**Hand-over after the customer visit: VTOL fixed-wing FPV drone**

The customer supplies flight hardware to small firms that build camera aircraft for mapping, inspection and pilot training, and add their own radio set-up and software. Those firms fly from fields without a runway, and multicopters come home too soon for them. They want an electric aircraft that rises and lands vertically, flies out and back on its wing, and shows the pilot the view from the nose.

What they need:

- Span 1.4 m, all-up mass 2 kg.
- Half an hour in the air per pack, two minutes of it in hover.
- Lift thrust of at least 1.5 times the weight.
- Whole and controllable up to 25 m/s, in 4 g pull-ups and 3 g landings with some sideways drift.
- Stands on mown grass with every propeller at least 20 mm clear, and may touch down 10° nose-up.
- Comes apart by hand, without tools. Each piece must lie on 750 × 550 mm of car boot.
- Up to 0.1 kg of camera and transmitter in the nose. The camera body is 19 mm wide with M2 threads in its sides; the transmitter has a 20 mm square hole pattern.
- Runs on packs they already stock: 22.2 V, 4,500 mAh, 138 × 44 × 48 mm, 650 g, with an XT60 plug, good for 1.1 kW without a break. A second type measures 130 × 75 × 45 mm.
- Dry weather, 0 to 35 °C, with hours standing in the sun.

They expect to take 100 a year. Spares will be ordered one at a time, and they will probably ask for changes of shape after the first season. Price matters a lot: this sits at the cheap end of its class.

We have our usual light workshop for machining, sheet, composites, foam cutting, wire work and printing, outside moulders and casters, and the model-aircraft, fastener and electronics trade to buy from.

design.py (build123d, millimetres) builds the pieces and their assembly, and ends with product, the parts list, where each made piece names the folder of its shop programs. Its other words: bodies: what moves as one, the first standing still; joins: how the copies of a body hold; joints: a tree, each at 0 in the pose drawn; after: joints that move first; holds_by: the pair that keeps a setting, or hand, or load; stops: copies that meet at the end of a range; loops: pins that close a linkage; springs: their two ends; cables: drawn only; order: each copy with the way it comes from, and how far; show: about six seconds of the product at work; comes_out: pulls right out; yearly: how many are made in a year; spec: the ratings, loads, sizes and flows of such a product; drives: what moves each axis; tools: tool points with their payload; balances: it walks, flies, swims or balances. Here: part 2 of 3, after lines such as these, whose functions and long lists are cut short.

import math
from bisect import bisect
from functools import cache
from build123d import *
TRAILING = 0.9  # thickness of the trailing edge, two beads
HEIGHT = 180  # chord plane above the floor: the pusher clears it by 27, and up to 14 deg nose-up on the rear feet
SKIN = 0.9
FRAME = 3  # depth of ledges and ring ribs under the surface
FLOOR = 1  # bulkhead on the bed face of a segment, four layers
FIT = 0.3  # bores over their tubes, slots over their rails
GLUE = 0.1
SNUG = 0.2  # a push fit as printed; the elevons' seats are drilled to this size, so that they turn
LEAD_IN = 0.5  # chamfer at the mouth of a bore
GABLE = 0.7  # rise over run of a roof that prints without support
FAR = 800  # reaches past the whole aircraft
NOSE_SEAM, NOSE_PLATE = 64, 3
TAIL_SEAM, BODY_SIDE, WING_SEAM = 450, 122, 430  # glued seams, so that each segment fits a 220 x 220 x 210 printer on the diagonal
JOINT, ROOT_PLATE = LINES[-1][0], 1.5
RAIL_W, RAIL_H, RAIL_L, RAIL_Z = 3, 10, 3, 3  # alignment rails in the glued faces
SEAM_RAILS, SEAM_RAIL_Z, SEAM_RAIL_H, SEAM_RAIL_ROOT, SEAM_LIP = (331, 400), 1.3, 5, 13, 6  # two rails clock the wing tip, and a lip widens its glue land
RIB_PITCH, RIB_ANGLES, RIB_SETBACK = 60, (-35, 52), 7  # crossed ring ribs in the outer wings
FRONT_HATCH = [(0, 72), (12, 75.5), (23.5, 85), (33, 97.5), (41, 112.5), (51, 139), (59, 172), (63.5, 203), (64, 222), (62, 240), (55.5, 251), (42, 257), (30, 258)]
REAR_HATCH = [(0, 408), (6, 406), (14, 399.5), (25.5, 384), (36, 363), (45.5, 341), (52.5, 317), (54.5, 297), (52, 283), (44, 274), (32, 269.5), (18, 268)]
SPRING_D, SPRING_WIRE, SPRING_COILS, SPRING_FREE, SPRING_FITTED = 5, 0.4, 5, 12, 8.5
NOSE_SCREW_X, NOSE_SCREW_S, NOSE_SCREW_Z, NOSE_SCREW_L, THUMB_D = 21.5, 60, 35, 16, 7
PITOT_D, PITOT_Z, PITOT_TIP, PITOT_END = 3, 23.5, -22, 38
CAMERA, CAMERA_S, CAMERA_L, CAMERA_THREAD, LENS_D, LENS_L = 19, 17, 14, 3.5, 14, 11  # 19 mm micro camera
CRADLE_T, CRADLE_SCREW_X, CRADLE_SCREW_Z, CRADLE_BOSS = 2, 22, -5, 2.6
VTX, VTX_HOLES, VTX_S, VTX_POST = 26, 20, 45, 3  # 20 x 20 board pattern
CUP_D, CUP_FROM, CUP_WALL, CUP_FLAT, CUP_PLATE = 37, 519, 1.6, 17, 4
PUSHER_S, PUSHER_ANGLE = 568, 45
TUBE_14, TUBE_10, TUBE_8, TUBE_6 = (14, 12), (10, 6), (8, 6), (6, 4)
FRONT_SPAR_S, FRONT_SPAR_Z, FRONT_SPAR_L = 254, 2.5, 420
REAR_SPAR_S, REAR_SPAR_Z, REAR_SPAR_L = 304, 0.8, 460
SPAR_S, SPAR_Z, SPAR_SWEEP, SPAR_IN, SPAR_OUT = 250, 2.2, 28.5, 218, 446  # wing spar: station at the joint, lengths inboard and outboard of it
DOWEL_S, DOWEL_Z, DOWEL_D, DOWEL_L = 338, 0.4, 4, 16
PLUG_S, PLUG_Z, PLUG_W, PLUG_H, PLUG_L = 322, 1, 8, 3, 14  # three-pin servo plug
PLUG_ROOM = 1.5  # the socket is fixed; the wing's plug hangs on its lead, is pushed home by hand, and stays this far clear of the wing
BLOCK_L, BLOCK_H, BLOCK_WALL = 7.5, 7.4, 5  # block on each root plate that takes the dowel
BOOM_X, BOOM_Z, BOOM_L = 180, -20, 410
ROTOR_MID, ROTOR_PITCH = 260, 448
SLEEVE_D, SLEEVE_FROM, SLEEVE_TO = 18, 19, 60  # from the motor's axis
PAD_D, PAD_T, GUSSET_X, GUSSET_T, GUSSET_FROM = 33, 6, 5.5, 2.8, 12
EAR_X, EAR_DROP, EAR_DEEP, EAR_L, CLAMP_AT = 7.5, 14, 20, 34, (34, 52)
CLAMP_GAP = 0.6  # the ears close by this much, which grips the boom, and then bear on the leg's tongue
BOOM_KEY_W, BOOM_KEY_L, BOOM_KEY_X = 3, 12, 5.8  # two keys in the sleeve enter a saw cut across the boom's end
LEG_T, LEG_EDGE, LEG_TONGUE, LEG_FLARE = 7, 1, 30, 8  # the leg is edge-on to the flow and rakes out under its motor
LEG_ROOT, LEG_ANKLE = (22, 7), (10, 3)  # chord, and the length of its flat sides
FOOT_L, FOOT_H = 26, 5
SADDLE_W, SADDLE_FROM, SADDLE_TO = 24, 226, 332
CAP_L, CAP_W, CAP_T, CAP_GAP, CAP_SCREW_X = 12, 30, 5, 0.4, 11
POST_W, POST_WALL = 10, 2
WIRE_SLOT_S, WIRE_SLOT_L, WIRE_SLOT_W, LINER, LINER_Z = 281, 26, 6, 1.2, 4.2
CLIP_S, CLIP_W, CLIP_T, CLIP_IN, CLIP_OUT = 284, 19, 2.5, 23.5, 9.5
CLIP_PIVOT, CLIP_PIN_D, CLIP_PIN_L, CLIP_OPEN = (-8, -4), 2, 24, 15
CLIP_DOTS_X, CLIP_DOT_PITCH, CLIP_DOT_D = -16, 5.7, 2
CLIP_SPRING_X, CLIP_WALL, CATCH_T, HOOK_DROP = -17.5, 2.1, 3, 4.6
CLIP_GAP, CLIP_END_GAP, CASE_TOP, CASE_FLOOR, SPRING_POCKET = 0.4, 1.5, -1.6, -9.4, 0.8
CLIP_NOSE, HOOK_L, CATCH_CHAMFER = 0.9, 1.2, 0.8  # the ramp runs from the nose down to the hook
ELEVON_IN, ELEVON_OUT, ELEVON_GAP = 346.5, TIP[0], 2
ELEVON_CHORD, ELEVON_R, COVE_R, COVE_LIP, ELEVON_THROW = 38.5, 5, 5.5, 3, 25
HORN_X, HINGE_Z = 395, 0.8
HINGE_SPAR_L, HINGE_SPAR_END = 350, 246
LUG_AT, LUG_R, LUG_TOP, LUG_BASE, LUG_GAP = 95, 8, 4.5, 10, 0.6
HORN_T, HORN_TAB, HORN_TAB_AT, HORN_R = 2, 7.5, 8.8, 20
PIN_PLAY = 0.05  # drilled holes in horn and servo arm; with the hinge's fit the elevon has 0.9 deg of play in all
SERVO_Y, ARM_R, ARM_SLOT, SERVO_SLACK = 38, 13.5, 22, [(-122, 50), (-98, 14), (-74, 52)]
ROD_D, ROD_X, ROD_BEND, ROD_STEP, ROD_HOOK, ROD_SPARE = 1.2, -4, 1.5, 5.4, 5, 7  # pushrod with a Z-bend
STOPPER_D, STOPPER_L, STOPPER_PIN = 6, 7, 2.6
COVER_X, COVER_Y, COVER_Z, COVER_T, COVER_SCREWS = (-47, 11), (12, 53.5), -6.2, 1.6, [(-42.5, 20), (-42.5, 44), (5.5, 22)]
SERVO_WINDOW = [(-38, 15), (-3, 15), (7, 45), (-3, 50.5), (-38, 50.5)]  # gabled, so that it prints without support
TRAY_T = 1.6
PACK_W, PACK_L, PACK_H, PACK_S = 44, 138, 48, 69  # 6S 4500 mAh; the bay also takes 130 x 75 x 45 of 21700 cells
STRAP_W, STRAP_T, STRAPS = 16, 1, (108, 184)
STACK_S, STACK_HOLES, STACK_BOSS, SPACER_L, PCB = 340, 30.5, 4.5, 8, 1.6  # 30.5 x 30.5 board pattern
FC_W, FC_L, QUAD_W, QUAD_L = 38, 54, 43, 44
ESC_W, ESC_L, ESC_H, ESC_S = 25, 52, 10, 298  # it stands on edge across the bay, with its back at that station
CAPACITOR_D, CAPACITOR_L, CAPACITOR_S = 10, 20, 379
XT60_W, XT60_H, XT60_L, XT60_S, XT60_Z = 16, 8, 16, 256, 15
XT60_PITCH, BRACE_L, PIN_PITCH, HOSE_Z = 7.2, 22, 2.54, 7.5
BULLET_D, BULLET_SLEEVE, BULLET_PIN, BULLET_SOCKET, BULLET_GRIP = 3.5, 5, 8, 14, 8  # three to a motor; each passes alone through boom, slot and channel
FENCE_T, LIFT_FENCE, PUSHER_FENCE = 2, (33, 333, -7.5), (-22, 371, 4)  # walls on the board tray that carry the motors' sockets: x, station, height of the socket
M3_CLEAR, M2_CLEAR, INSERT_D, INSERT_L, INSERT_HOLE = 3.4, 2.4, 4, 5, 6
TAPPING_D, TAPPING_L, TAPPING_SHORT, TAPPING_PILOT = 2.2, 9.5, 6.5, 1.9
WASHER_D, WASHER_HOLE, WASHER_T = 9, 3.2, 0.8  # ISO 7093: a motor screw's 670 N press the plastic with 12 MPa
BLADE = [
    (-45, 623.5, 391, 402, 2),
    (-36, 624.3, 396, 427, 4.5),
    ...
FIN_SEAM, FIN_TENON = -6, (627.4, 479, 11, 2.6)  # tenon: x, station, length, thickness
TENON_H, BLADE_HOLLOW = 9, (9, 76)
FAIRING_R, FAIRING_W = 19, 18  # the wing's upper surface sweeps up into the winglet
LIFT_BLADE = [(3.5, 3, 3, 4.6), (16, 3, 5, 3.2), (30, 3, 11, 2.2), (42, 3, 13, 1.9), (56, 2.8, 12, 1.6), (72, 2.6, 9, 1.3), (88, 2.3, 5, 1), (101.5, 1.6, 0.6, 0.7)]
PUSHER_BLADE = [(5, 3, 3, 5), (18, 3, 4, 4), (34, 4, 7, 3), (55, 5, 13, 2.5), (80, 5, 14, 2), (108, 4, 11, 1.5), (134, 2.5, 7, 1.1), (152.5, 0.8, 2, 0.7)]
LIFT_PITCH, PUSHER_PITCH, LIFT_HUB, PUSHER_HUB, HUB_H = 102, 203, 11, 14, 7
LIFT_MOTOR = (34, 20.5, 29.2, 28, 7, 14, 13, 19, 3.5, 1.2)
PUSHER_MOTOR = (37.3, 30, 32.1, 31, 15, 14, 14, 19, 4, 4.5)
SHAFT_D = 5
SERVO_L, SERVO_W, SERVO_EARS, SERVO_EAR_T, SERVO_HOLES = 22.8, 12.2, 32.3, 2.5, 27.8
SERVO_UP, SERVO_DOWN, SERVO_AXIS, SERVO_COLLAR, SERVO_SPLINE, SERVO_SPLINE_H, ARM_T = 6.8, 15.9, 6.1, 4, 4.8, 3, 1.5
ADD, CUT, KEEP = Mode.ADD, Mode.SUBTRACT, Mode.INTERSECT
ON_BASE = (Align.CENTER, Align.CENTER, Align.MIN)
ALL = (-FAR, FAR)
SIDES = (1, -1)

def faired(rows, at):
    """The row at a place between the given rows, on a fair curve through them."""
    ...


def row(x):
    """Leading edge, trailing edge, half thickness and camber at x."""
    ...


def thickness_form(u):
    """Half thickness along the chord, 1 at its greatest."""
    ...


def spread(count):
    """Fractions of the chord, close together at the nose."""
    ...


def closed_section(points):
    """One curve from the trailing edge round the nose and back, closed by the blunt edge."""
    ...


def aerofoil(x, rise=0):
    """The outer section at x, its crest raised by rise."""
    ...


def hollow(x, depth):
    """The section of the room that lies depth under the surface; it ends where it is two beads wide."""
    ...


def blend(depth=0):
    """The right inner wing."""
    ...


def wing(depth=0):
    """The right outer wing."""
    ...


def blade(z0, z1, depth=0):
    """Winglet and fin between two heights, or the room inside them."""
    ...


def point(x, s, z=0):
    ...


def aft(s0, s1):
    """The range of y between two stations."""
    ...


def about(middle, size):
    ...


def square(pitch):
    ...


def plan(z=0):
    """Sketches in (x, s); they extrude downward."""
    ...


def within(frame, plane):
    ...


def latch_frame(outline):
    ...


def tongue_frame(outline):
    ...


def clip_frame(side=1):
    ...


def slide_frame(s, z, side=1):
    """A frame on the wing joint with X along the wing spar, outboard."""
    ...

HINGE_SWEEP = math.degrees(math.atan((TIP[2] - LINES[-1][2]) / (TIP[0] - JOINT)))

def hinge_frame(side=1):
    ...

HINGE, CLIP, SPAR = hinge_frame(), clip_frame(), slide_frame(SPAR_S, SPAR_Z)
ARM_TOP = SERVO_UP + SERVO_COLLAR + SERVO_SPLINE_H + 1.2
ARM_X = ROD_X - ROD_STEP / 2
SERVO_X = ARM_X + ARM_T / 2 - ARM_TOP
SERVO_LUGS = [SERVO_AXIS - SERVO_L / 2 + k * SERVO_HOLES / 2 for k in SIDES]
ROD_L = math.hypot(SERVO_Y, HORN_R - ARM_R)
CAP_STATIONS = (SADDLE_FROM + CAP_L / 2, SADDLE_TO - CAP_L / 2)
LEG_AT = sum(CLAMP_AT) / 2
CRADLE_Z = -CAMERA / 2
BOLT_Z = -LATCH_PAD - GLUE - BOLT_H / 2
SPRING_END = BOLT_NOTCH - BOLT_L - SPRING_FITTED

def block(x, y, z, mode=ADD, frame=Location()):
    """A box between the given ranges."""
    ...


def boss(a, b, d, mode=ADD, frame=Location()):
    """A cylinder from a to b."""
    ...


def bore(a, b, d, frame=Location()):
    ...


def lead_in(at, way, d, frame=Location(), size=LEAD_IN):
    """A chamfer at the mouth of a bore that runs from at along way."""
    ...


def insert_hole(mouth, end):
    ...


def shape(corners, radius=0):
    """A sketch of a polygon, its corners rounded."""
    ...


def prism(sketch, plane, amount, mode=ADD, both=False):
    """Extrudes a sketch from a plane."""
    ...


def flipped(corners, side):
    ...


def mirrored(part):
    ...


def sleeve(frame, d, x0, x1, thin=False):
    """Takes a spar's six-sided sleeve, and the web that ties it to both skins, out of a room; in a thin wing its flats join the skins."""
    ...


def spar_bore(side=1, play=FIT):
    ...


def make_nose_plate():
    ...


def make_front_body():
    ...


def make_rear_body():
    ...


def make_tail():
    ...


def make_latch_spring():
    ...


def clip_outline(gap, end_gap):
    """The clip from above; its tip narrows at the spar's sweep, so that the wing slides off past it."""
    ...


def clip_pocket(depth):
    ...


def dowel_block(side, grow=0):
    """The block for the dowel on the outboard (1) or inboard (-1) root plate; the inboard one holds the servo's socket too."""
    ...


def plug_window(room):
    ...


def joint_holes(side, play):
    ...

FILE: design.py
@cache
def make_right_body_plate():
    half, end, (px, pz) = CLIP_W / 2 + CLIP_GAP, -CLIP_IN - CLIP_END_GAP, CLIP_PIVOT
    turn = math.radians(CLIP_OPEN)
    stop = pz - (CLIP_IN + px) * math.sin(turn) - (CLIP_T + pz) * math.cos(turn)
    with BuildPart() as plate:
        add(blend())
        block((JOINT - ROOT_PLATE, JOINT), ALL, ALL, KEEP)
        block((end, -ROOT_PLATE / 2), about(0, CLIP_PIN_L), (CASE_FLOOR - CLIP_WALL, CASE_TOP), frame=CLIP)
        pocket = [(-ROOT_PLATE, 3), (-ROOT_PLATE, CASE_FLOOR), (0.4 - CLIP_IN + stop - CASE_FLOOR, CASE_FLOOR), (0.4 - CLIP_IN, stop), (end - 1, stop), (end - 1, 3)]
        prism(shape([(px - 3, CASE_TOP), (end, CASE_TOP - 1), (end, CASE_TOP)]), within(CLIP, Plane.XZ), CLIP_PIN_L, CUT, both=True)  # clears the skin
        prism(shape(pocket), within(CLIP, Plane.XZ), half, CUT, both=True)
        block((-2 * ROOT_PLATE, 1), about(0, 2 * half), (-CLIP_T, 3), CUT, CLIP)  # the clip rests level on this sill, with the wing on or off
        bore((CLIP_SPRING_X, 0, CASE_FLOOR - SPRING_POCKET), (CLIP_SPRING_X, 0, 0), SPRING_D + 0.4, CLIP)
        bore((px, -CLIP_PIN_L, pz), (px, CLIP_PIN_L, pz), CLIP_PIN_D + GLUE, CLIP)
        for side in SIDES:
            lead_in((px, side * CLIP_PIN_L / 2, pz), (0, -side, 0), CLIP_PIN_D + GLUE, CLIP, FIT)
        dowel_block(-1)
        mouth, floor = (point(x, REAR_SPAR_S, REAR_SPAR_Z) for x in (JOINT - ROOT_PLATE - BLOCK_L, JOINT - ROOT_PLATE))
        boss(mouth, floor, TUBE_10[0] + 2 * POST_WALL)
        bore(mouth, floor, TUBE_10[0] + FIT)
        lead_in(mouth, (1, 0, 0), TUBE_10[0] + FIT)
        joint_holes(-1, FIT)
        plug_window(GLUE)
    return plate.part


def make_left_body_plate():
    return mirrored(make_right_body_plate())


def catch_box(grow=0):
    block((ROOT_PLATE / 2, CLIP_OUT + CLIP_END_GAP + 1.5 + grow), about(0, CLIP_PIN_L + 2 * grow), (-HOOK_DROP - 2.4 - grow, CASE_TOP + grow), CUT if grow else ADD, CLIP)


@cache
def make_right_wing_plate():
    with BuildPart() as hook_room:
        prism(clip_outline(CLIP_GAP, CLIP_END_GAP), Plane.XY.offset(-HOOK_DROP - 0.8), HOOK_DROP)
        block((CATCH_T, FAR), ALL, ALL, KEEP)
    with BuildPart() as plate:
        add(wing())
        block((JOINT - 1, JOINT + ROOT_PLATE), ALL, ALL, KEEP)
        catch_box()
        clip_pocket(CLIP_T)
        add(hook_room.part.moved(CLIP), mode=CUT)
        edge = [(-CATCH_CHAMFER, -CLIP_T - 2 * CATCH_CHAMFER), (2 * CATCH_CHAMFER, CATCH_CHAMFER - CLIP_T), (-CATCH_CHAMFER, CATCH_CHAMFER - CLIP_T)]
        prism(shape(edge), within(CLIP, Plane.XZ), CLIP_W / 2 - 1, CUT, both=True)  # the catch's edge runs under the clip's ramp
        dowel_block(1)
        joint_holes(1, GLUE)
        plug_window(PLUG_ROOM)
    return plate.part


def make_left_wing_plate():
    return mirrored(make_right_wing_plate())


def make_wing_clip():
    px, pz = CLIP_PIVOT
    hook = CATCH_T + FIT
    with BuildPart() as clip:
        with BuildSketch(Plane.XZ):
            add(shape([(-CLIP_IN, 0), (CLIP_OUT, 0), (CLIP_OUT, -CLIP_NOSE), (hook + HOOK_L, -HOOK_DROP), (hook, -HOOK_DROP), (hook, -CLIP_T), (-CLIP_IN, -CLIP_T)]))
            with Locations(CLIP_PIVOT):
                Circle(CLIP_PIN_D / 2 + 2)
                Circle((CLIP_PIN_D + FIT) / 2, mode=CUT)
        extrude(amount=CLIP_W / 2, both=True)
        prism(clip_outline(0, 0), Plane.XY, 10, KEEP, both=True)
        bore((CLIP_SPRING_X, 0, -CLIP_T), (CLIP_SPRING_X, 0, SPRING_POCKET - CLIP_T), SPRING_D + 0.4)
        with Locations((CLIP_DOTS_X, 0, 0)), GridLocations(0, CLIP_DOT_PITCH, 1, 3):
            Hole(CLIP_DOT_D / 2)
    return clip.part


# Outer wings

def hinge_lug(gap=0):
    """The bearing in the middle of the elevon, in the hinge frame."""
    top, base, foot = LUG_TOP + gap, LUG_BASE + gap, COVE_R + GLUE + gap
    with BuildPart() as lug:
        with BuildSketch():
            add(shape([(LUG_AT - base, 0), (LUG_AT - base, foot), (LUG_AT - top, LUG_R + gap), (LUG_AT + top, LUG_R + gap), (LUG_AT + base, foot), (LUG_AT + base, 0)]))
        revolve(axis=Axis.X)
    return lug.part


@cache
def cove():
    """The room that the elevon turns in."""
    with BuildPart() as room:
        with BuildSketch(within(HINGE, Plane.YZ)):
            Circle(COVE_R)
            add(shape([(COVE_LIP, -15), (COVE_LIP, 15), (-60, 15), (-60, -15)]))
        extrude(amount=HINGE_SPAR_L, both=True)
        block((ELEVON_IN, FAR), ALL, ALL, KEEP)
        add(hinge_lug().moved(HINGE), mode=CUT)
    return room.part


def ring_ribs(x0, x1):
    """Crossed ribs that stand FRAME deep inside the skin."""
    with BuildPart() as ribs:
        with BuildSketch(plan()):
            for angle in RIB_ANGLES:
                for k in range(-3, 10):
                    x = JOINT + RIB_PITCH * (k * (1 if angle < 0 else 2) + 0.7)
                    with Locations((x, row(JOINT)[0] + 70 + (x - JOINT) / 2)):
                        Rectangle(FAR, SKIN, rotation=angle)
            add(shape([(x, row(x)[edge] + RIB_SETBACK) for x, edge in ((x0 - 2, 0), (x1 + 2, 0), (x1 + 2, 1), (x0 - 2, 1))]), mode=KEEP)
        extrude(amount=20, both=True)
        add(wing(FRAME), mode=CUT)
    return ribs.part


def wing_room(x0, x1):
    """The inside of an outer wing segment, open at its outboard end."""
    with BuildPart() as behind:
        block(ALL, (-100, COVE_R + SKIN), ALL, frame=HINGE)
        block((ELEVON_IN - 1.2, FAR), ALL, ALL, KEEP)
    with BuildPart() as room:
        add(wing(SKIN))
        block((x0 + FLOOR, x1 + 1), ALL, ALL, KEEP)
        add(behind.part, mode=CUT)
        sleeve(SPAR, TUBE_8[0], -20, SPAR_OUT + 20, thin=x0 >= WING_SEAM)
    return room.part


def hinge_bore():
    bore((HINGE_SPAR_END - HINGE_SPAR_L - 0.5, 0, 0), (HINGE_SPAR_END + 0.5, 0, 0), TUBE_6[0] + SNUG, HINGE)


def seam_frame(s):
    """A frame on the seam between wing root and tip, with X along the wing spar."""
    return Pos(point(WING_SEAM, s, SEAM_RAIL_Z)) * Rot(0, 0, -SPAR_SWEEP)


def seam_lip():
    """Takes the lip and the roots of the two rails out of the wing root's room; both grow out of the skins."""
    with BuildPart() as lip:
        block((WING_SEAM - SEAM_LIP, WING_SEAM + 2), ALL, ALL)
        add(Solid.make_loft([hollow(WING_SEAM - SEAM_LIP - 1, SKIN / 4), hollow(WING_SEAM + 3, FRAME + 0.5)]), mode=CUT)
    add(lip.part, mode=CUT)
    for s in SEAM_RAILS:
        web = [(-SEAM_RAIL_ROOT - 3, 10), (-3, 0), (-SEAM_RAIL_ROOT - 3, -10), (5, -10), (5, 10)]
        prism(shape(web), within(seam_frame(s), Plane.XZ), RAIL_W / 2, CUT, both=True)


def seam_rails():
    top, tip = SEAM_RAIL_H / 2, RAIL_L + FLOOR
    for s in SEAM_RAILS:
        rail = [(-2, top), (tip - 2 * LEAD_IN, top), (tip, top - LEAD_IN), (tip, LEAD_IN - top), (tip - 2 * LEAD_IN, -top), (-2, -top)]
        prism(shape(rail), within(seam_frame(s), Plane.XZ), RAIL_W / 2, both=True)


@cache
def make_right_wing_root():
    x0, seat = JOINT + ROOT_PLATE, HINGE_SPAR_END - HINGE_SPAR_L
    wide, wall, rib = TUBE_6[0] / 2 + 1.3, COVE_R + SKIN, ELEVON_IN - 1.2
    with BuildPart() as ribs:
        add(ring_ribs(x0 + 18, WING_SEAM))
        block(COVER_X, COVER_Y, ALL, CUT, HINGE)
        block(ALL, (-FAR, 0), ALL, CUT, HINGE)
    with BuildPart() as socket:
        web = [(seat - 24, 0.6), (seat - 12, 0.6), (seat - 1, wide), (seat + 36, wide)]
        prism(shape([*web, (seat + 46, wall), (COVER_X[0], wall), (COVER_X[0], -wide), *[(x, -y) for x, y in web[::-1]]]), Plane.XY, 20, both=True)
        prism(shape([(seat - 25, 11), (seat - 14, 0), (seat - 25, -11)]), Plane.XZ, wide, CUT, both=True)  # it grows out of both skins
    with BuildPart() as room:
        add(wing_room(x0, WING_SEAM))
        add(ribs.part, mode=CUT)
        add(socket.part.moved(HINGE), mode=CUT)
        seam_lip()
        s = row(rib)[1] - ELEVON_CHORD
        prism(shape([(rib, s), (rib - GABLE * 50, s + 50), (ELEVON_IN, s + 50), (ELEVON_IN, s)]), plan(), 20, CUT, both=True)
        block((COVER_X[0] - 1.2, COVER_X[1] + 1.2), (COVER_Y[0] - 1.2, COVER_Y[1] + 1.2), (-20, COVER_Z + 1.2), CUT, HINGE)
        for x, y in COVER_SCREWS:
            post = [(2.5, COVER_Z), (2.5, 14), (-2.5 - GABLE * (13 - COVER_Z), 14), (-2.5, COVER_Z + 1), (-2.5, COVER_Z)]
            prism(shape(post), within(HINGE * Pos(x, y) * Rot(0, 0, HINGE_SWEEP), Plane.XZ), 2.5, CUT, both=True)
    with BuildPart() as panel:
        add(wing())
        block((x0, WING_SEAM), ALL, ALL, KEEP)
        add(room.solids().sort_by(SortBy.VOLUME)[-2:], mode=CUT)  # ahead of the spar and behind it
        add(cove(), mode=CUT)
        spar_bore()
        hinge_bore()
        seam_rails()
        prism(cover_outline(FIT), within(HINGE, Plane.XY.offset(COVER_Z)), -5, CUT)
        prism(shape(SERVO_WINDOW), within(HINGE, Plane.XY.offset(COVER_Z)), 2, CUT, both=True)
        for x, y in COVER_SCREWS:
            bore((x, y, COVER_Z), (x, y, COVER_Z + TAPPING_L - COVER_T + 0.6), TAPPING_PILOT, HINGE)
        catch_box(FIT / 2)
        clip_pocket(CLIP_T)
        dowel_block(1, FIT / 2)
        plug_window(PLUG_ROOM)
    return panel.part


def make_left_wing_root():
    return mirrored(make_right_wing_root())


@cache
def make_right_wing_tip():
    with BuildPart() as panel:
        add(wing())
        block((WING_SEAM, ELEVON_OUT), ALL, ALL, KEEP)
        add(wing_room(WING_SEAM, ELEVON_OUT).cut(ring_ribs(WING_SEAM + 10, ELEVON_OUT - RIB_PITCH)), mode=CUT)
        add(cove(), mode=CUT)
        spar_bore()
        hinge_bore()
        with BuildSketch(Plane.YZ.offset(WING_SEAM)):
            with Locations((-row(WING_SEAM)[0] - 62, 1.5)):
                SlotOverall(24, 6)
            with Locations((-row(WING_SEAM)[0] - 23, 1.5)):
                SlotOverall(10, 5)
        extrude(amount=FLOOR + GLUE, mode=CUT)
        for s in SEAM_RAILS:
            block(about(0, 2 * RAIL_L), about(0, RAIL_W + FIT), about(0, SEAM_RAIL_H + SNUG), CUT, seam_frame(s))
    return panel.part


def make_left_wing_tip():
    return mirrored(make_right_wing_tip())


def fin_tenon(top, grow=0):
    x, s, length, thick = FIN_TENON
    block(about(x, thick + grow), about(-s, length + grow), (FIN_SEAM - 1, top), CUT if grow else ADD)


@cache
def make_right_winglet():
    with BuildPart() as winglet:
        add(Solid.make_loft([aerofoil(ELEVON_OUT + x, FAIRING_R - math.sqrt(FAIRING_R ** 2 - x ** 2)) for x in range(0, FAIRING_W + 1, 3)]))
        middle = [(x, z) for z, x, *_ in BLADE[2:7]]
        prism(shape([*middle, (FAR, middle[-1][1]), (FAR, middle[0][1])]), Plane.XZ, FAR, CUT)
        add(blade(FIN_SEAM, BLADE[-1][0]))
        add(blade(*BLADE_HOLLOW, SKIN), mode=CUT)
        fin_tenon(BLADE_HOLLOW[0] + 0.5, 2 * GLUE)
        end = (HINGE.inverse() * SPAR * Pos(SPAR_OUT, 0, 0)).position
        for x, y, z, d, play in ((end.X + 1, end.Y + 1, end.Z, TUBE_8[0], 2), (HINGE_SPAR_END + 0.5, 0, 0, TUBE_6[0], 0)):
            with BuildSketch(within(HINGE, Plane.YZ.offset(x))) as socket:  # its flat roof prints as a bridge
                with Locations((y, z)):
                    Rectangle(d + FIT + play, d + FIT)
                fillet(socket.vertices().group_by(Axis.Y)[0], d / 2)
            extrude(amount=-30, mode=CUT)
    return winglet.part


def make_left_winglet():
    return mirrored(make_right_winglet())


@cache
def make_right_fin():
    with BuildPart() as fin:
        add(blade(BLADE[0][0], FIN_SEAM))
        fin_tenon(FIN_SEAM + TENON_H)
    return fin.part


def make_left_fin():
    return mirrored(make_right_fin())


# Elevons and their linkage, in the hinge frame

def elevon_section(inset=0):
    """A round nose and two flat faces that meet at the trailing edge."""
    ends = []
    for side in SIDES:
        edge = Vector(-ELEVON_CHORD, -HINGE_Z + side * TRAILING / 2)
        normal = edge.normalized().rotate(Axis.Z, -side * math.degrees(math.acos(ELEVON_R / edge.length)))
        ends.append((normal * (ELEVON_R - inset), edge + (normal * ELEVON_R - edge).normalized() * 9 * inset - normal * inset))
    with BuildSketch() as section:
        with BuildLine():
            ThreePointArc(ends[0][0], (ELEVON_R - inset, 0), ends[1][0])
            Polyline(ends[1][0], ends[1][1], ends[0][1], ends[0][0])
        make_face()
    return section.sketch


@cache
def elevon():
    """The whole right elevon; it bears on its spar at both ends and beside the lug."""
    ends = (ELEVON_IN + ELEVON_GAP * 0.75, ELEVON_OUT - ELEVON_GAP)
    x0, x1 = ((x - HORN_X) / math.cos(math.radians(HINGE_SWEEP)) for x in ends)
    seat, free = (TUBE_6[0] + SNUG) / 2, ELEVON_R - SKIN - GLUE
    with BuildPart() as room:
        prism(elevon_section(SKIN), Plane.YZ, HINGE_SPAR_L, both=True)
        block(ALL, (0.7 - ELEVON_R, FAR), ALL, CUT)
        bore((-FAR, 0, 0), (FAR, 0, 0), 2 * ELEVON_R)
        block((ends[0] + FLOOR, ends[1] - FLOOR), ALL, ALL, KEEP, HINGE.inverse())
        for x, half, depth in ((0, HORN_T / 2 + 1.3, HORN_TAB_AT + HORN_TAB / 2 + 1.3), (LUG_AT, LUG_TOP + 2, LUG_R + 2.5)):
            prism(shape([(x - half - 2 * depth, 0), (x - half, -depth), (x + half + 5 * (x > 0), -depth), (x + half + 2 * depth, 0)]), Plane.XY, ELEVON_R, CUT, both=True)
    with BuildPart() as flap:
        prism(elevon_section(), Plane.YZ, HINGE_SPAR_L, both=True)
        block(ends, ALL, ALL, KEEP, HINGE.inverse())
        add(room.part, mode=CUT)
        add(hinge_lug(LUG_GAP), mode=CUT)
        with BuildSketch():
            relief = [corner for a, b in ((x0 + 12, LUG_AT - 22), (LUG_AT + 22, x1 - 12)) for corner in ((a, seat), (a + 3, free), (b - 3, free), (b, seat))]
            add(shape([(-HINGE_SPAR_L, 0), (-HINGE_SPAR_L, seat), *relief, (HINGE_SPAR_L, seat), (HINGE_SPAR_L, 0)]))
        revolve(axis=Axis.X, mode=CUT)
        block(about(0, HORN_T + 0.2), (-HORN_TAB_AT - HORN_TAB / 2 - GLUE, -HORN_TAB_AT + HORN_TAB / 2 + GLUE), ALL, CUT)
    return flap.part.moved(HINGE)


def make_right_inner_elevon():
    with BuildPart() as half:
        add(elevon())
        block((-FAR, LUG_AT), ALL, ALL, KEEP, HINGE)
    return half.part


def make_right_outer_elevon():
    with BuildPart() as half:
        add(elevon())
        block((LUG_AT, FAR), ALL, ALL, KEEP, HINGE)
    return half.part


def make_left_inner_elevon():
    return mirrored(make_right_inner_elevon())


def make_left_outer_elevon():
    return mirrored(make_right_outer_elevon())


def make_horn():
    with BuildPart() as horn:
        with BuildSketch(Plane.YZ):
            add(shape([(-2.5, -4), (3.3, -HORN_R + 1), (-2.5, -HORN_R - 2.4), (-20, -5), (-20, -2)]))
            with Locations((0, -HORN_R)):
                Circle(3.5)
                Circle((STOPPER_PIN + PIN_PLAY) / 2, mode=CUT)
            add(elevon_section(), mode=CUT)
            with Locations((-HORN_TAB_AT, -1)):
                Rectangle(HORN_TAB, 2 * ELEVON_R - 0.6)
        extrude(amount=HORN_T / 2, both=True)
    return horn.part


def make_pushrod():
    with BuildPart() as rod:
        with BuildLine() as path:
            FilletPolyline((0, -ROD_SPARE), (0, ROD_L), (-ROD_STEP, ROD_L), (-ROD_STEP, ROD_L + ROD_HOOK), radius=ROD_BEND)
        with BuildSketch(Plane.XZ.offset(ROD_SPARE)):
            Circle(ROD_D / 2)
        sweep(path=path.line)
    return rod.part


def cover_outline(grow=0):
    (x0, x1), (y0, y1) = COVER_X, COVER_Y
    return shape([(x0 - grow, y0 - grow), (x1 + grow, y0 - grow), (x1 + grow, y1 + grow), (x0 - grow, y1 + grow)], 4)


@cache
def make_right_servo_cover():
    end = SERVO_X + SERVO_EAR_T - TAPPING_L - 0.5
    with BuildPart() as cover:
        prism(cover_outline(), Plane.XY.offset(COVER_Z), -COVER_T)
        for lug in SERVO_LUGS:
            y, way = SERVO_Y + lug, math.copysign(1, lug)
            block((end, SERVO_X), (y - way * 2.3, y + way * 3.2), (COVER_Z, 3))
            bore((end, y, 0), (SERVO_X, y, 0), TAPPING_PILOT)
        block(about(ARM_X, ARM_T + 2), about(SERVO_Y, ARM_SLOT), ALL, CUT)
        with Locations(*COVER_SCREWS):
            Hole(M2_CLEAR / 2)
    return cover.part


def make_left_servo_cover():
    return mirrored(make_right_servo_cover())


# Booms

@cache
def make_right_boom_mount():
    low = BOOM_Z + CAP_GAP
    with BuildPart() as mount:
        block(about(BOOM_X, SADDLE_W), aft(SADDLE_FROM, SADDLE_TO), (low, 0))
        for s in CAP_STATIONS:
            block(about(BOOM_X, CAP_W), about(-s, CAP_L), (low, 0))
        block(about(BOOM_X, SADDLE_W), aft(SADDLE_FROM + CAP_L, SADDLE_TO - CAP_L), (low, BOOM_Z + 5.5), CUT)
        add(blend().moved(Pos(0, 0, -GLUE)), mode=CUT)
        with BuildSketch(Plane.YZ.offset(BOOM_X)):
            for s, z, d in ((FRONT_SPAR_S, FRONT_SPAR_Z, TUBE_14[0]), (REAR_SPAR_S, REAR_SPAR_Z, TUBE_10[0])):
                wide = d + FIT + 2 * POST_WALL
                with Locations((-s, z)):
                    Circle(wide / 2)
                    Rectangle(wide, z - BOOM_Z - 8, align=(Align.CENTER, Align.MAX))
                    Circle((d + FIT) / 2, mode=CUT)
        extrude(amount=POST_W / 2, both=True)
        bore(point(BOOM_X, 0, BOOM_Z), point(BOOM_X, FAR, BOOM_Z), TUBE_14[0])
        with BuildSketch(plan(BOOM_Z + LINER_Z)):  # lines the boom's slot for the leads, and keys the boom upright
            with Locations((BOOM_X, WIRE_SLOT_S)):
                SlotOverall(WIRE_SLOT_L + 2 * LINER, WIRE_SLOT_W + 2 * LINER, rotation=90)
        extrude(amount=-4)
        wire_slot(point(BOOM_X, WIRE_SLOT_S, BOOM_Z))
        for s in CAP_STATIONS:
            for side in SIDES:
                insert_hole(point(BOOM_X + side * CAP_SCREW_X, s, low), point(BOOM_X + side * CAP_SCREW_X, s, low + INSERT_HOLE))
    return mount.part


def make_left_boom_mount():
    return mirrored(make_right_boom_mount())


def wire_slot(at, grow=0):
    with BuildSketch() as slot:
        SlotOverall(WIRE_SLOT_L + grow, WIRE_SLOT_W + grow, rotation=90)
    prism(slot.sketch, Plane(at), -BOOM_Z, CUT)


def make_boom_cap():
    with BuildPart() as cap:
        with BuildSketch(Plane.XZ):
            Circle(TUBE_14[0] / 2 + 2.5)
            RectangleRounded(CAP_W, 2 * (CAP_GAP + CAP_T), 1)
            Circle(TUBE_14[0] / 2, mode=CUT)
            with Locations((0, -CAP_GAP)):
                Rectangle(2 * CAP_W, CAP_W, align=(Align.CENTER, Align.MIN), mode=CUT)
        extrude(amount=CAP_L / 2, both=True)
        with GridLocations(2 * CAP_SCREW_X, 0, 2, 1):
            Hole(M3_CLEAR / 2)
    return cap.part


def make_motor_mount():
    """Origin on the boom's axis under the motor, Y toward the boom. The leg's tongue stands in the clamp's slit."""
    top, seat = SLEEVE_D / 2, TUBE_14[0] + GLUE
    with BuildPart() as mount:
        with BuildSketch(Plane.XY.offset(top)):
            Circle(PAD_D / 2)
            edge = [(PAD_D * 0.46, PAD_D * 0.19), (top, SLEEVE_FROM + 3), (top * 0.4, SLEEVE_FROM + 13)]
            add(shape(edge + flipped(edge[::-1], -1)))
        extrude(amount=-PAD_T)
        with BuildSketch(Plane.XZ.offset(-SLEEVE_TO)):
            Circle(top)
            flank = [(top * 0.4, top), (top * 0.7, top * 0.7)]
            add(shape(flank + flipped(flank[::-1], -1)))
        extrude(amount=SLEEVE_TO - SLEEVE_FROM)
        for side in SIDES:
            gusset = [(GUSSET_FROM, top - PAD_T), (SLEEVE_FROM + 4, top - PAD_T), (SLEEVE_FROM + 4, -3), (SLEEVE_FROM, -3)]
            prism(shape(gusset), Plane.YZ.offset(side * GUSSET_X), side * GUSSET_T)
        ear = [(SLEEVE_TO, 0), (SLEEVE_FROM, 0), (SLEEVE_FROM, -top), (SLEEVE_TO - EAR_L, -EAR_DEEP), (SLEEVE_TO, -EAR_DEEP)]
        prism(shape(ear), Plane.YZ, EAR_X, both=True)
        with BuildSketch():  # the bore ends in a cone, which stops the boom
            add(shape([(0, SLEEVE_FROM - seat / 2), (seat / 2, SLEEVE_FROM), (seat / 2, SLEEVE_TO - LEAD_IN), (seat / 2 + LEAD_IN, SLEEVE_TO), (0, SLEEVE_TO)]))
        revolve(axis=Axis.Y, mode=CUT)
        for side in SIDES:
            nose, half = SLEEVE_FROM + BOOM_KEY_L - 1, BOOM_KEY_W / 2
            key = [(SLEEVE_FROM - 1, -half), (nose - half, -half), (nose, 0), (nose - half, half), (SLEEVE_FROM - 1, half)]
            prism(shape(key), Plane.YZ.offset(side * BOOM_KEY_X), side * (EAR_X - BOOM_KEY_X))
        prism(shape([(SLEEVE_TO, 2), (SLEEVE_TO, top), (SLEEVE_TO - 6, top)]), Plane.YZ, top, CUT, both=True)
        block((-LEG_T / 2 - CLAMP_GAP, LEG_T / 2), (SLEEVE_FROM, SLEEVE_TO), (-FAR, 0), CUT)
        block(about(0, WIRE_SLOT_W), (SLEEVE_FROM - 9.5, SLEEVE_FROM), ALL, CUT)
        for y in CLAMP_AT:
            bore((-EAR_X, y, -EAR_DROP), (EAR_X, y, -EAR_DROP), M3_CLEAR)
        Hole(3.5)
        with PolarLocations(LIFT_MOTOR[7] / 2, 4, 45):
            Hole(M3_CLEAR / 2)
    return mount.part


def strut_section(chord, flat):
    """Two flat sides that curve in to a thin edge, fore and aft."""
    with BuildSketch() as section:
        with BuildLine():
            Line((LEG_T / 2, 0), (LEG_T / 2, flat / 2))
            TangentArc((LEG_T / 2, flat / 2), (LEG_EDGE / 2, chord / 2), tangent=(0, 1))
            Polyline((LEG_EDGE / 2, chord / 2), (0, chord / 2), (0, 0), (LEG_T / 2, 0))
        make_face()
        mirror(about=Plane.YZ)
        mirror(about=Plane.XZ)
    return section.sketch


def make_leg():
    """Origin on the boom's axis between the clamp screws, Y toward the boom; the foot stands under the motor."""
    top, floor = -TUBE_14[0] / 2 - 2 * FIT, -HEIGHT - BOOM_Z
    root, ankle = (0, -EAR_DEEP), (-LEG_AT, floor + FOOT_H / 2)
    with BuildPart() as leg:
        for (y, z), size in ((root, LEG_ROOT), (ankle, LEG_ANKLE)):
            with BuildSketch(Plane((0, y, z))):
                add(strut_section(*size))
        loft()
        with BuildSketch(Plane.YZ):
            edge = [(LEG_TONGUE / 2, top), (LEG_TONGUE / 2, -EAR_DEEP - 1)]
            add(shape([*edge, (-LEG_FLARE / 3, -EAR_DEEP - LEG_FLARE), *flipped(edge[::-1], -1)], 1.5))
            with Locations((-LEG_AT, floor + FOOT_H / 2)):
                SlotOverall(FOOT_L, FOOT_H)
        extrude(amount=LEG_T / 2, both=True)
        for y in CLAMP_AT:
            bore((-LEG_T, y - LEG_AT, -EAR_DROP), (LEG_T, y - LEG_AT, -EAR_DROP), M3_CLEAR)
    return leg.part


# Bought: carbon tube, cut to length

def tube(size, length):
    """Along Y, about its middle."""
    with BuildPart() as carbon:
        with BuildSketch(Plane.XZ):
            Circle(size[0] / 2)
            Circle(size[1] / 2, mode=CUT)
        extrude(amount=length / 2, both=True)
        chamfer(carbon.edges().filter_by(GeomType.CIRCLE).sort_by(SortBy.RADIUS)[-2:], 0.4)
    return carbon.part


def make_boom():
    with BuildPart() as boom:
        add(tube(TUBE_14, BOOM_L))
        wire_slot((0, ROTOR_MID - WIRE_SLOT_S, 0), 2 * LINER + FIT)
        for end in SIDES:
            block(ALL, (end * (BOOM_L / 2 - BOOM_KEY_L), end * BOOM_L), about(0, BOOM_KEY_W + GLUE), CUT)
    return boom.part


def make_front_spar():
    return tube(TUBE_14, FRONT_SPAR_L)


def make_rear_spar():
    return tube(TUBE_10, REAR_SPAR_L)


def make_wing_spar():
    return tube(TUBE_8, SPAR_IN + SPAR_OUT)


def make_elevon_spar():
    return tube(TUBE_6, HINGE_SPAR_L)


# Bought: motors and propellers. The mounting face lies on z = 0; two ball bearings sit in the base's tube

def motor_base(size):
    bell, high, base, stator, stack, stud, seat, cross, deep, dome = size
    with BuildPart() as part:
        with BuildSketch():
            Circle(base / 2)
            with PolarLocations(base / 2, 4):
                Circle(base * 0.17, mode=CUT)
        extrude(amount=deep)
        Cylinder(stator * 0.2, high - 3, align=ON_BASE)
        with PolarLocations(cross / 2, 4, 45):
            Cylinder(1.5, deep, align=ON_BASE, mode=CUT)
        Hole(stator * 0.1 + 0.1)
    return part.part

def motor_windings(size):
    bell, high, base, stator, stack, stud, seat, cross, deep, dome = size
    with BuildPart() as part:
        with Locations((0, 0, (deep + high - dome - 2.6) / 2)):
            Cylinder(stator / 2, stack)
            Cylinder(stator / 2 - 1, high - dome - 3.4 - deep)
            Cylinder(stator * 0.2, high, mode=CUT)
            with PolarLocations(stator * 0.42, 12, 15):
                Box(stator * 0.3, stator * 0.04, high, mode=CUT)
    return part.part


def motor_bell(size, rim_holes=0):
    bell, high, base, stator, stack, stud, seat, cross, deep, dome = size
    with BuildPart() as part:
        with BuildSketch(Plane.XZ):
            gap, crown, top = stator / 2 + 0.25, bell / 2 - 2.4 * dome, high - 1
            add(shape([(gap, deep + 0.5), (bell / 2, deep + 0.5), (bell / 2, top - dome), (crown, top), (1, top), (1, top - 1.5), (crown - 1, top - 1.5), (gap, top - dome - 1)]))
        revolve(axis=Axis.Z)
        with BuildSketch(Plane.XY.offset(high)):
            with PolarLocations((seat + stator) / 4 + 0.3, 10):
                SlotOverall((stator - seat) / 2 - 1, stator * 0.11)
            if rim_holes:
                with PolarLocations(stator / 2 - 1.2, rim_holes, 180 / rim_holes):
                    Circle(0.9)
        extrude(amount=-dome - 4, mode=CUT)
        boss((0, 0, high - 2.5), (0, 0, high), seat)
        boss((0, 0, 0.5), (0, 0, high), stator * 0.2)
        boss((0, 0, high), (0, 0, high + stud), SHAFT_D)
        chamfer(part.edges().group_by(Axis.Z)[-1], 0.5)
    return part.part


def make_lift_base():
    return motor_base(LIFT_MOTOR)


def make_lift_windings():
    return motor_windings(LIFT_MOTOR)


def make_lift_bell():
    return motor_bell(LIFT_MOTOR, rim_holes=10)


def make_pusher_base():
    return motor_base(PUSHER_MOTOR)


def make_pusher_windings():
    return motor_windings(PUSHER_MOTOR)


def make_pusher_bell():
    return motor_bell(PUSHER_MOTOR)


def propeller(rows, pitch, hub, bulge, hand, rake=0):
    """Two twisted blades along Y, which pull toward +Z. The blade at +Y has its curved edge toward bulge in X, and its high edge toward -hand."""
    sections = []
    for k in range(13):
        r = rows[0][0] + (rows[-1][0] - rows[0][0]) * k / 12
        straight, curved, thick = faired(rows, r)
        twist = min(math.atan(pitch / (2 * math.pi * r)), math.radians(35) * math.tanh(r / 16))
        chord = (straight + curved) / math.cos(twist)
        frame = Pos(bulge * (curved - straight) / 2, r, HUB_H / 2 + rake * min(r / 30, 1)) * Rot(0, hand * math.degrees(twist), 0)
        flank = [(hand * chord * (u - 0.5), thick / 2 * (0.8 * thickness_form(u) + 0.3 * u)) for u in spread(5)]
        points = [(x, 0, z) for x, z in flank[::-1]] + [(x, 0, -z) for x, z in flank[1:]]
        sections.append(closed_section(points).moved(frame))
    with BuildPart() as prop:
        Cylinder(hub / 2, HUB_H, align=ON_BASE)
        with PolarLocations(0, 2):
            add(Solid.make_loft(sections))
        Hole(SHAFT_D / 2 + 0.05)
    return prop.part


# The rear pair leads with its curved edge, so that diagonal rotors turn alike
def make_front_right_propeller():
    return propeller(LIFT_BLADE, LIFT_PITCH, LIFT_HUB, 1, 1)


def make_front_left_propeller():
    return propeller(LIFT_BLADE, LIFT_PITCH, LIFT_HUB, -1, -1)


def make_rear_right_propeller():
    return propeller(LIFT_BLADE, LIFT_PITCH, LIFT_HUB, 1, -1)


def make_rear_left_propeller():
    return propeller(LIFT_BLADE, LIFT_PITCH, LIFT_HUB, -1, 1)


def make_pusher_propeller():
    return propeller(PUSHER_BLADE, PUSHER_PITCH, PUSHER_HUB, 1, 1, rake=-3)


# Bought: servo, with the underside of its lugs on z = 0, and linkage

def make_servo_case():
    middle, collar = SERVO_AXIS - SERVO_L / 2, SERVO_UP + SERVO_COLLAR
    with BuildPart() as case:
        block(about(middle, SERVO_L), about(0, SERVO_W), (-SERVO_DOWN, SERVO_UP))
        fillet(case.edges().filter_by(Axis.Z), 0.6)
        block(about(middle, SERVO_EARS), about(0, SERVO_W), (0, SERVO_EAR_T))
        for x in SERVO_LUGS:
            bore((x, 0, 0), (x, 0, SERVO_EAR_T), M2_CLEAR)
        boss((0, 0, SERVO_UP), (0, 0, collar), SERVO_W - 0.6)
        boss((-6.6, 0, SERVO_UP), (-6.6, 0, collar), 5.6)
        bore((0, 0, collar - 2), (0, 0, collar), SERVO_SPLINE + 0.2)
    return case.part


def make_servo_output():
    collar = SERVO_UP + SERVO_COLLAR
    with BuildPart() as output:
        boss((0, 0, collar - 2), (0, 0, collar + SERVO_SPLINE_H), SERVO_SPLINE)
        with Locations((0, 0, collar + SERVO_SPLINE_H / 2 + 0.2)), PolarLocations(SERVO_SPLINE / 2, 21):
            Box(0.5, 0.3, SERVO_SPLINE_H - 0.4, mode=CUT)
    return output.part


def make_servo_arm():
    low = SERVO_UP + SERVO_COLLAR + 0.5
    with BuildPart() as arm:
        boss((0, 0, low), (0, 0, ARM_TOP), SERVO_SPLINE + 2.4)
        with BuildSketch(Plane.XY.offset(ARM_TOP)):
            add(shape([(-2.7, 0), (2.7, 0), (1.9, -ARM_R), (-1.9, -ARM_R)]))
            with Locations((0, -ARM_R)):
                Circle(2)
            with Locations((0, -ARM_R), (0, 2.5 - ARM_R), (0, 5 - ARM_R)):
                Circle((ROD_D + PIN_PLAY) / 2, mode=CUT)
        extrude(amount=-ARM_T)
        bore((0, 0, low), (0, 0, low + SERVO_SPLINE_H - 0.5), SERVO_SPLINE)
        boss((0, 0, ARM_TOP), (0, 0, ARM_TOP + 1), 3.6)
    return arm.part


def make_stopper():
    """Along z, with the cross hole for the pushrod at the origin."""
    face = -ROD_X - HORN_T / 2 - 0.2
    with BuildPart() as stopper:
        boss((0, 0, STOPPER_L - face), (0, 0, -face), STOPPER_D)
        boss((0, 0, -face), (0, 0, -face - HORN_T - 0.4), STOPPER_PIN)
        boss((0, 0, -face), (0, 0, -face - HORN_T - 3), 2)
        bore((0, 0, 0), (0, 0, STOPPER_L - face), 3)
        bore((0, -STOPPER_D, 0), (0, STOPPER_D, 0), ROD_D + 0.05)
    return stopper.part


# Bought: electrics

def make_battery():
    with BuildPart() as pack:
        Box(PACK_W, PACK_L, PACK_H, align=ON_BASE)
        fillet(pack.edges().filter_by(Axis.Y), 3)
    return pack.part


def make_strap():
    with BuildPart() as strap:
        with BuildSketch(Plane.XZ):
            with Locations((0, (PACK_H - TRAY_T) / 2)):
                RectangleRounded(PACK_W + 2 * STRAP_T, PACK_H + TRAY_T + 2 * STRAP_T, 1.2)
                Rectangle(PACK_W, PACK_H + TRAY_T, mode=CUT)
        extrude(amount=STRAP_W / 2, both=True)
    return strap.part


def xt60_nose(grow, mode):
    """The keyed nose of an XT60 plug, with two corners cut off."""
    w, h = XT60_W / 2 - 1.2 + grow, XT60_H / 2 - 1.1 + grow
    prism(shape([(-w, -h), (w - 2, -h), (w, 2 - h), (w, h - 2), (w - 2, h), (-w, h)]), Plane.XZ, XT60_L / 2, mode)


def make_battery_plug():
    with BuildPart() as plug:
        block(about(0, XT60_W), (0, XT60_L / 2), about(0, XT60_H))
        xt60_nose(0, ADD)
        for x in about(0, XT60_PITCH):
            bore((x, -1, 0), (x, -XT60_L / 2, 0), 3.5)
    return plug.part


def make_power_socket():
    with BuildPart() as socket:
        block(about(0, XT60_W), (-XT60_L, 0), about(0, XT60_H))
        xt60_nose(0.02, CUT)
        for x in about(0, XT60_PITCH):
            boss((x, -1.5, 0), (x, -XT60_L / 2, 0), 3.5)
    return socket.part


def bullet_sleeves(y0, y1):
    block(about(0, BULLET_SLEEVE), (y0, y1), about(0, 3 * BULLET_SLEEVE))
    fillet(edges().filter_by(Axis.Y), 1.5)


def make_motor_socket():
    """About its middle, with its mouth toward +Y."""
    with BuildPart() as socket:
        bullet_sleeves(*about(0, BULLET_SOCKET))
        for z in (-BULLET_SLEEVE, 0, BULLET_SLEEVE):
            bore((0, BULLET_SOCKET / 2, z), (0, BULLET_SOCKET / 2 - BULLET_PIN, z), BULLET_D)
    return socket.part


def make_motor_plug():
    with BuildPart() as plug:
        bullet_sleeves(BULLET_SOCKET / 2, BULLET_SOCKET / 2 + BULLET_GRIP)
        for z in (-BULLET_SLEEVE, 0, BULLET_SLEEVE):
            boss((0, BULLET_SOCKET / 2, z), (0, BULLET_SOCKET / 2 - BULLET_PIN + LEAD_IN, z), BULLET_D)
    return plug.part


def board(width, length, pattern, hole):
    """A bare board on z = 0 with its four holes."""
    with BuildSketch() as outline:
        RectangleRounded(width, length, 2)
        if pattern:
            with GridLocations(pattern, pattern, 2, 2):
                Circle(hole / 2, mode=CUT)
    prism(outline.sketch, Plane.XY, PCB)


def chips(*parts):
    """Parts on a board: x, y, width, length, height; a negative height hangs below."""
    for x, y, width, length, high in parts:
        block(about(x, width), about(y, length), (PCB, PCB + high) if high > 0 else (high, 0))


def make_flight_controller():
    with BuildPart() as controller:
        board(FC_W, FC_L, STACK_HOLES, M3_CLEAR)
        chips((0, 0, 10, 10, 1.5), (0, 10, 4, 4, 1), (-7, -9, 7, 7, 4), (7, -9, 7, 7, 4), (0, 17, 6, 3, 1))  # processor, gyroscope, regulators, shunt
        chips((15, 2, 7.5, 18, 5), (-15, 2, 7.5, 18, 5), (14, 23.5, 9, 5, 4), (-14, 23.5, 9, 5, 4), (0, 23, 11, 5, -3))  # servo headers and keyed sockets
    return controller.part


def make_lift_controller():
    with BuildPart() as controller:
        board(QUAD_W, QUAD_L, STACK_HOLES, M3_CLEAR)
        with Locations((0, 0, PCB)), GridLocations(26, 7, 2, 3):
            Box(6, 5, 1, align=ON_BASE)  # transistors
        with Locations((0, 0, PCB)), GridLocations(9, 12, 2, 2):
            Box(5, 5, 1, align=ON_BASE)  # one processor for each motor
        chips((0, 19, 11, 5, 3))
    return controller.part


def make_pusher_controller():
    with BuildPart() as controller:
        Box(ESC_W, ESC_L, ESC_H, align=ON_BASE)
        fillet(controller.edges().filter_by(Axis.Y), 1.5)
        with Locations((0, 0, ESC_H)), GridLocations(3, 0, 6, 1):
            Box(1.5, ESC_L - 16, 4, mode=CUT)  # heat sink
    return controller.part


def make_capacitor():
    with BuildPart() as can:
        Cylinder(CAPACITOR_D / 2, CAPACITOR_L, rotation=(90, 0, 0))
        fillet(can.edges().filter_by(GeomType.CIRCLE), 0.8)
    return can.part


def make_satellite_receiver():
    with BuildPart() as receiver:
        board(20, 20, 0, 0)
        chips((0, 1.5, 15, 15, 6), (0, -8, 9, 3.5, 3))
    return receiver.part


def make_radio_receiver():
    with BuildPart() as receiver:
        board(11, 18, 0, 0)
        chips((0, -1, 5, 5, 1), (0, 6, 4, 4, 5), (0, -7, 7, 3, 3))
    return receiver.part


def make_airspeed_sensor():
    with BuildPart() as sensor:
        board(16, 20, 0, 0)
        chips((0, 2, 12, 10, 8), (0, -7.5, 8, 4, 3))
        for x in about(0, 6):
            boss((x, 7, HOSE_Z), (x, 12, HOSE_Z), 2)
    return sensor.part


def make_video_transmitter():
    with BuildPart() as transmitter:
        board(VTX, VTX, VTX_HOLES, M2_CLEAR)
        chips((0, 0, 14, 14, 3), (0, -10.5, 8, 4, 3))
        boss((-10, 0, PCB), (-10, 0, 12), 3)  # aerial
        boss((-10, 0, 12), (-10, 0, 20), 10)
    return transmitter.part


def make_camera():
    with BuildPart() as camera:
        Box(CAMERA, CAMERA_L, CAMERA)
        fillet(camera.edges().filter_by(Axis.Y), 2)
        boss((0, 0, 0), (0, CAMERA_L / 2 + LENS_L, 0), LENS_D)
        bore((0, CAMERA_L / 2 + LENS_L - 0.8, 0), (0, CAMERA_L / 2 + LENS_L, 0), LENS_D - 4)
        for side in SIDES:
            bore((side * CAMERA / 2, 0, 0), (side * (CAMERA / 2 - CAMERA_THREAD), 0, 0), 2)
    return camera.part


def make_pitot():
    with BuildPart() as pitot:
        boss(point(0, PITOT_TIP), point(0, PITOT_END), PITOT_D)
        fillet(pitot.edges().sort_by(Axis.Y)[-1], 0.8)
        block(about(0, 9), aft(PITOT_END, PITOT_END + 4), (-7, 1.5))
        for x in about(0, 5):
            boss(point(x, PITOT_END + 4, -5), point(x, PITOT_END + 8, -5), 2)
        bore(point(0, PITOT_TIP), point(0, PITOT_END), 1)
        bore(point(0, PITOT_TIP + 15, -PITOT_D), point(0, PITOT_TIP + 15, PITOT_D), 0.8)  # static ports
    return pitot.part


def make_servo_socket():
    with BuildPart() as socket:
        block((-PLUG_L, 0), about(0, PLUG_W), about(0, PLUG_H))
        for k in (-1, 0, 1):
            bore((0, k * PIN_PITCH, 0), (-6, k * PIN_PITCH, 0), 0.9)
    return socket.part


def make_servo_plug():
    with BuildPart() as plug:
        block((0, PLUG_L), about(0, PLUG_W), about(0, PLUG_H))
        for k in (-1, 0, 1):
            boss((0, k * PIN_PITCH, 0), (-5, k * PIN_PITCH, 0), 0.8)
    return plug.part


# Bought: fasteners. A screw's origin is under its head, and its shank points to -z

def screw(d, length, head_d, head_h, key):
    with BuildPart() as part:
        Cylinder(head_d / 2, head_h, align=ON_BASE)
        fillet(part.edges().sort_by(Axis.Z)[-1], min(head_h * 0.8, head_d * 0.22))
        boss((0, 0, 0), (0, 0, -length), d)
        chamfer(part.edges().sort_by(Axis.Z)[0], d * 0.12)
        with BuildSketch(Plane.XY.offset(head_h)):
            RegularPolygon(key / 2, 6, major_radius=False)
        extrude(amount=-head_h * 0.6, mode=CUT)
    return part.part


def nut(d, flats, high, collar):
    with BuildPart() as part:
        with BuildSketch():
            RegularPolygon(flats / 2, 6, major_radius=False)
        extrude(amount=high)
        boss((0, 0, high), (0, 0, high + collar), flats * 0.94)  # holds the nylon ring
        chamfer(part.edges().sort_by(Axis.Z)[-1], d / 10)
        Hole(d / 2)
    return part.part


def ring(outside, inside, z0, z1):
    with BuildPart() as part:
        boss((0, 0, z0), (0, 0, z1), outside)
        if inside:
            Hole(inside / 2)
    return part.part


def make_screw_m3x8():
    return screw(3, 8, 5.7, 1.65, 2)


def make_screw_m3x10():
    return screw(3, 10, 5.7, 1.65, 2)


def make_screw_m3x16():
    return screw(3, 16, 5.7, 1.65, 2)


def make_screw_m3x20():
    return screw(3, 20, 5.7, 1.65, 2)


def make_camera_screw():
    return screw(2, 5, 3.8, 2, 1.5)


def tapping_screw(length):
    with BuildPart() as part:
        Cylinder(2.1, 1.8, align=ON_BASE)
        fillet(part.edges().sort_by(Axis.Z)[-1], 0.7)
        boss((0, 0, 0), (0, 0, -length), TAPPING_D)
        chamfer(part.edges().sort_by(Axis.Z)[0], 0.9)
        with Locations((0, 0, 1.8)), PolarLocations(0, 2, angular_range=180):
            Box(2.4, 0.5, 2, mode=CUT)
    return part.part


def make_tapping_screw():
    return tapping_screw(TAPPING_SHORT)


def make_long_tapping_screw():
    return tapping_screw(TAPPING_L)


def make_thumb_screw():
    with BuildPart() as part:
        Cylinder(THUMB_D / 2, 5, align=ON_BASE)
        with PolarLocations(THUMB_D / 2 + 0.2, 12):
            Hole(0.45)
        boss((0, 0, 0), (0, 0, -NOSE_SCREW_L), 3)
        chamfer(part.edges().sort_by(Axis.Z)[0], 0.4)
    return part.part


def make_set_screw():
    with BuildPart() as part:
        boss((0, 0, 0), (0, 0, -4), 3)
        chamfer(part.edges().sort_by(Axis.Z)[0], 0.5)
        with BuildSketch():
            RegularPolygon(0.75, 6, major_radius=False)
        extrude(amount=-2, mode=CUT)
    return part.part


def make_clamp_nut():
    return nut(3, 5.5, 2.4, 1.6)


def make_stopper_nut():
    return nut(2, 4, 1.6, 0.6)


def make_propeller_nut():
    return nut(SHAFT_D, 8, 4.7, 1.5)


def make_pusher_nut():
    with BuildPart() as part:
        add(make_propeller_nut())
        boss((0, 0, 5), (0, 0, 9.5), 7)
        fillet(part.edges().sort_by(Axis.Z)[-1], 2.5)
        bore((0, 0, 0), (0, 0, 8), SHAFT_D)
    return part.part


def make_motor_washer():
    return ring(WASHER_D, WASHER_HOLE, 0, WASHER_T)


def make_insert():
    return ring(INSERT_D, 3, 0, -INSERT_L)


def make_spacer():
    return ring(6, 3.2, 0, SPACER_L)


def make_clip_pin():
    return ring(CLIP_PIN_D, 0, 0, CLIP_PIN_L)


def make_wing_dowel():
    return ring(DOWEL_D, 0, 0, DOWEL_L)


# Where the copies stand. Of a pair, 1 is the right one; the lift units run front right, front left, rear right, rear left

def facing(at, way):
    return Plane(Vector(at), z_dir=way).location


AIR = Pos(0, 0, HEIGHT)
UP, DOWN, FORWARD, BACK = (0, 0, 1), (0, 0, -1), (0, 1, 0), (0, -1, 0)
ROTORS = [(side, end, ROTOR_MID - end * ROTOR_PITCH / 2) for end in SIDES for side in SIDES]
MOUNTS = [AIR * Pos(point(side * BOOM_X, s, BOOM_Z)) * Rot(0, 0, 90 + 90 * end) for side, end, s in ROTORS]
MOTORS = [mount * Pos(0, 0, SLEEVE_D / 2) for mount in MOUNTS]
PROPS = [AIR * Pos(point(side * BOOM_X, s, BOOM_Z + SLEEVE_D / 2 + LIFT_MOTOR[1])) for side, end, s in ROTORS]
LEGS = [mount * Pos(0, LEG_AT, 0) for mount in MOUNTS]
CLAMPS = [AIR * Pos(point(side * BOOM_X, s + end * y, BOOM_Z - EAR_DROP)) * Rot(0, 0, 90 - 90 * side * end) for side, end, s in ROTORS for y in CLAMP_AT]  # each nut lies under its parked blade
CAPS = [AIR * Pos(point(side * BOOM_X, s, BOOM_Z)) for side in SIDES for s in CAP_STATIONS]
CAP_HOLES = [cap * Pos(x, 0, 0) for cap in CAPS for x in about(0, 2 * CAP_SCREW_X)]
PUSHER = AIR * Pos(point(0, PUSHER_S)) * Rot(90, 0, 0)
PUSHER_PROP = PUSHER * Pos(0, 0, PUSHER_MOTOR[1] + HUB_H) * Rot(0, 0, PUSHER_ANGLE - 90) * Rot(0, 180, 0)  # turned over, with its leading edges toward the nose
LIFT_HOLES = [motor * facing((x, y, -PAD_T), DOWN) for motor in MOTORS for x, y in square(LIFT_MOTOR[7] / math.sqrt(2))]
PUSHER_HOLES = [PUSHER * facing((x, y, -CUP_PLATE), DOWN) for x, y in square(PUSHER_MOTOR[7] / math.sqrt(2))]
SOCKET_OFF = (FENCE_T + BULLET_SLEEVE) / 2
SOCKETS = [AIR * Pos(point(side * (LIFT_FENCE[0] - end * SOCKET_OFF), *LIFT_FENCE[1:])) for side, end, s in ROTORS] + [AIR * Pos(point(PUSHER_FENCE[0] - SOCKET_OFF, *PUSHER_FENCE[1:])) * Rot(0, 0, 180)]
SPARS, DOWELS, PLUGS = ([AIR * slide_frame(s, z, side) for side in SIDES] for s, z in ((SPAR_S, SPAR_Z), (DOWEL_S, DOWEL_Z), (PLUG_S, PLUG_Z)))
CLIPS = [AIR * clip_frame(side) for side in SIDES]
CLIP_SPRINGS = [clip * Pos(CLIP_SPRING_X, 0, CASE_FLOOR - SPRING_POCKET) for clip in CLIPS]
HINGES = [AIR * hinge_frame(side) for side in SIDES]
SERVOS = [hinge * Plane((side * SERVO_X, SERVO_Y, 0), x_dir=(0, 1, 0), z_dir=(side, 0, 0)).location for side, hinge in zip(SIDES, HINGES)]
ARMS = [servo * Rot(0, 0, 90 - 90 * side) for side, servo in zip(SIDES, SERVOS)]
RODS = [hinge * Pos(side * ROD_X, 0, -HORN_R) * Rot(math.degrees(math.asin((HORN_R - ARM_R) / ROD_L)), 90 - 90 * side, 0) for side, hinge in zip(SIDES, HINGES)]
STOPPERS = [rod * Rot(0, -90, 0) for rod in RODS]
STOPPER_END = ROD_X - HORN_T / 2 - 0.2
LATCHES = [AIR * latch_frame(outline) for outline in (FRONT_HATCH, REAR_HATCH)]
TONGUES = [AIR * tongue_frame(outline) for outline in (FRONT_HATCH, REAR_HATCH)]
BOLT_SPRINGS = [latch * facing((0, SPRING_END, BOLT_Z), FORWARD) for latch in LATCHES]
NOSE_HOLES = [AIR * Pos(point(side * NOSE_SCREW_X, NOSE_SCREW_S)) for side in SIDES]
CRADLE_HOLES = [AIR * facing(point(side * CRADLE_SCREW_X, NOSE_SEAM - CRADLE_BOSS, CRADLE_SCREW_Z), FORWARD) for side in SIDES]
STACK = AIR * Pos(point(0, STACK_S))
VIDEO = AIR * Pos(point(0, VTX_S, CRADLE_Z + VTX_POST))
EYE = AIR * Pos(point(0, CAMERA_S + CAMERA_L / 2))

if __name__ == "__main__":
    lift_base, lift_windings, lift_bell, motor_mount, leg, boom_cap = make_lift_base(), make_lift_windings(), make_lift_bell(), make_motor_mount(), make_leg(), make_boom_cap()
    m3x8, m3x10, m3x16, tapping, insert = make_screw_m3x8(), make_screw_m3x10(), make_screw_m3x16(), make_tapping_screw(), make_insert()
    m3x20, long_tapping, washer, motor_socket, motor_plug = make_screw_m3x20(), make_long_tapping_screw(), make_motor_washer(), make_motor_socket(), make_motor_plug()
    propeller_nut, clamp_nut, spacer, spring = make_propeller_nut(), make_clamp_nut(), make_spacer(), make_latch_spring()
    assembly = Compound(children=[
        AIR * make_rear_body(),  # Rear body-1
        AIR * make_front_body(),  # Front body-1
        AIR * make_tail(),  # Tail-1
        AIR * make_nose_plate(),  # Nose plate-1
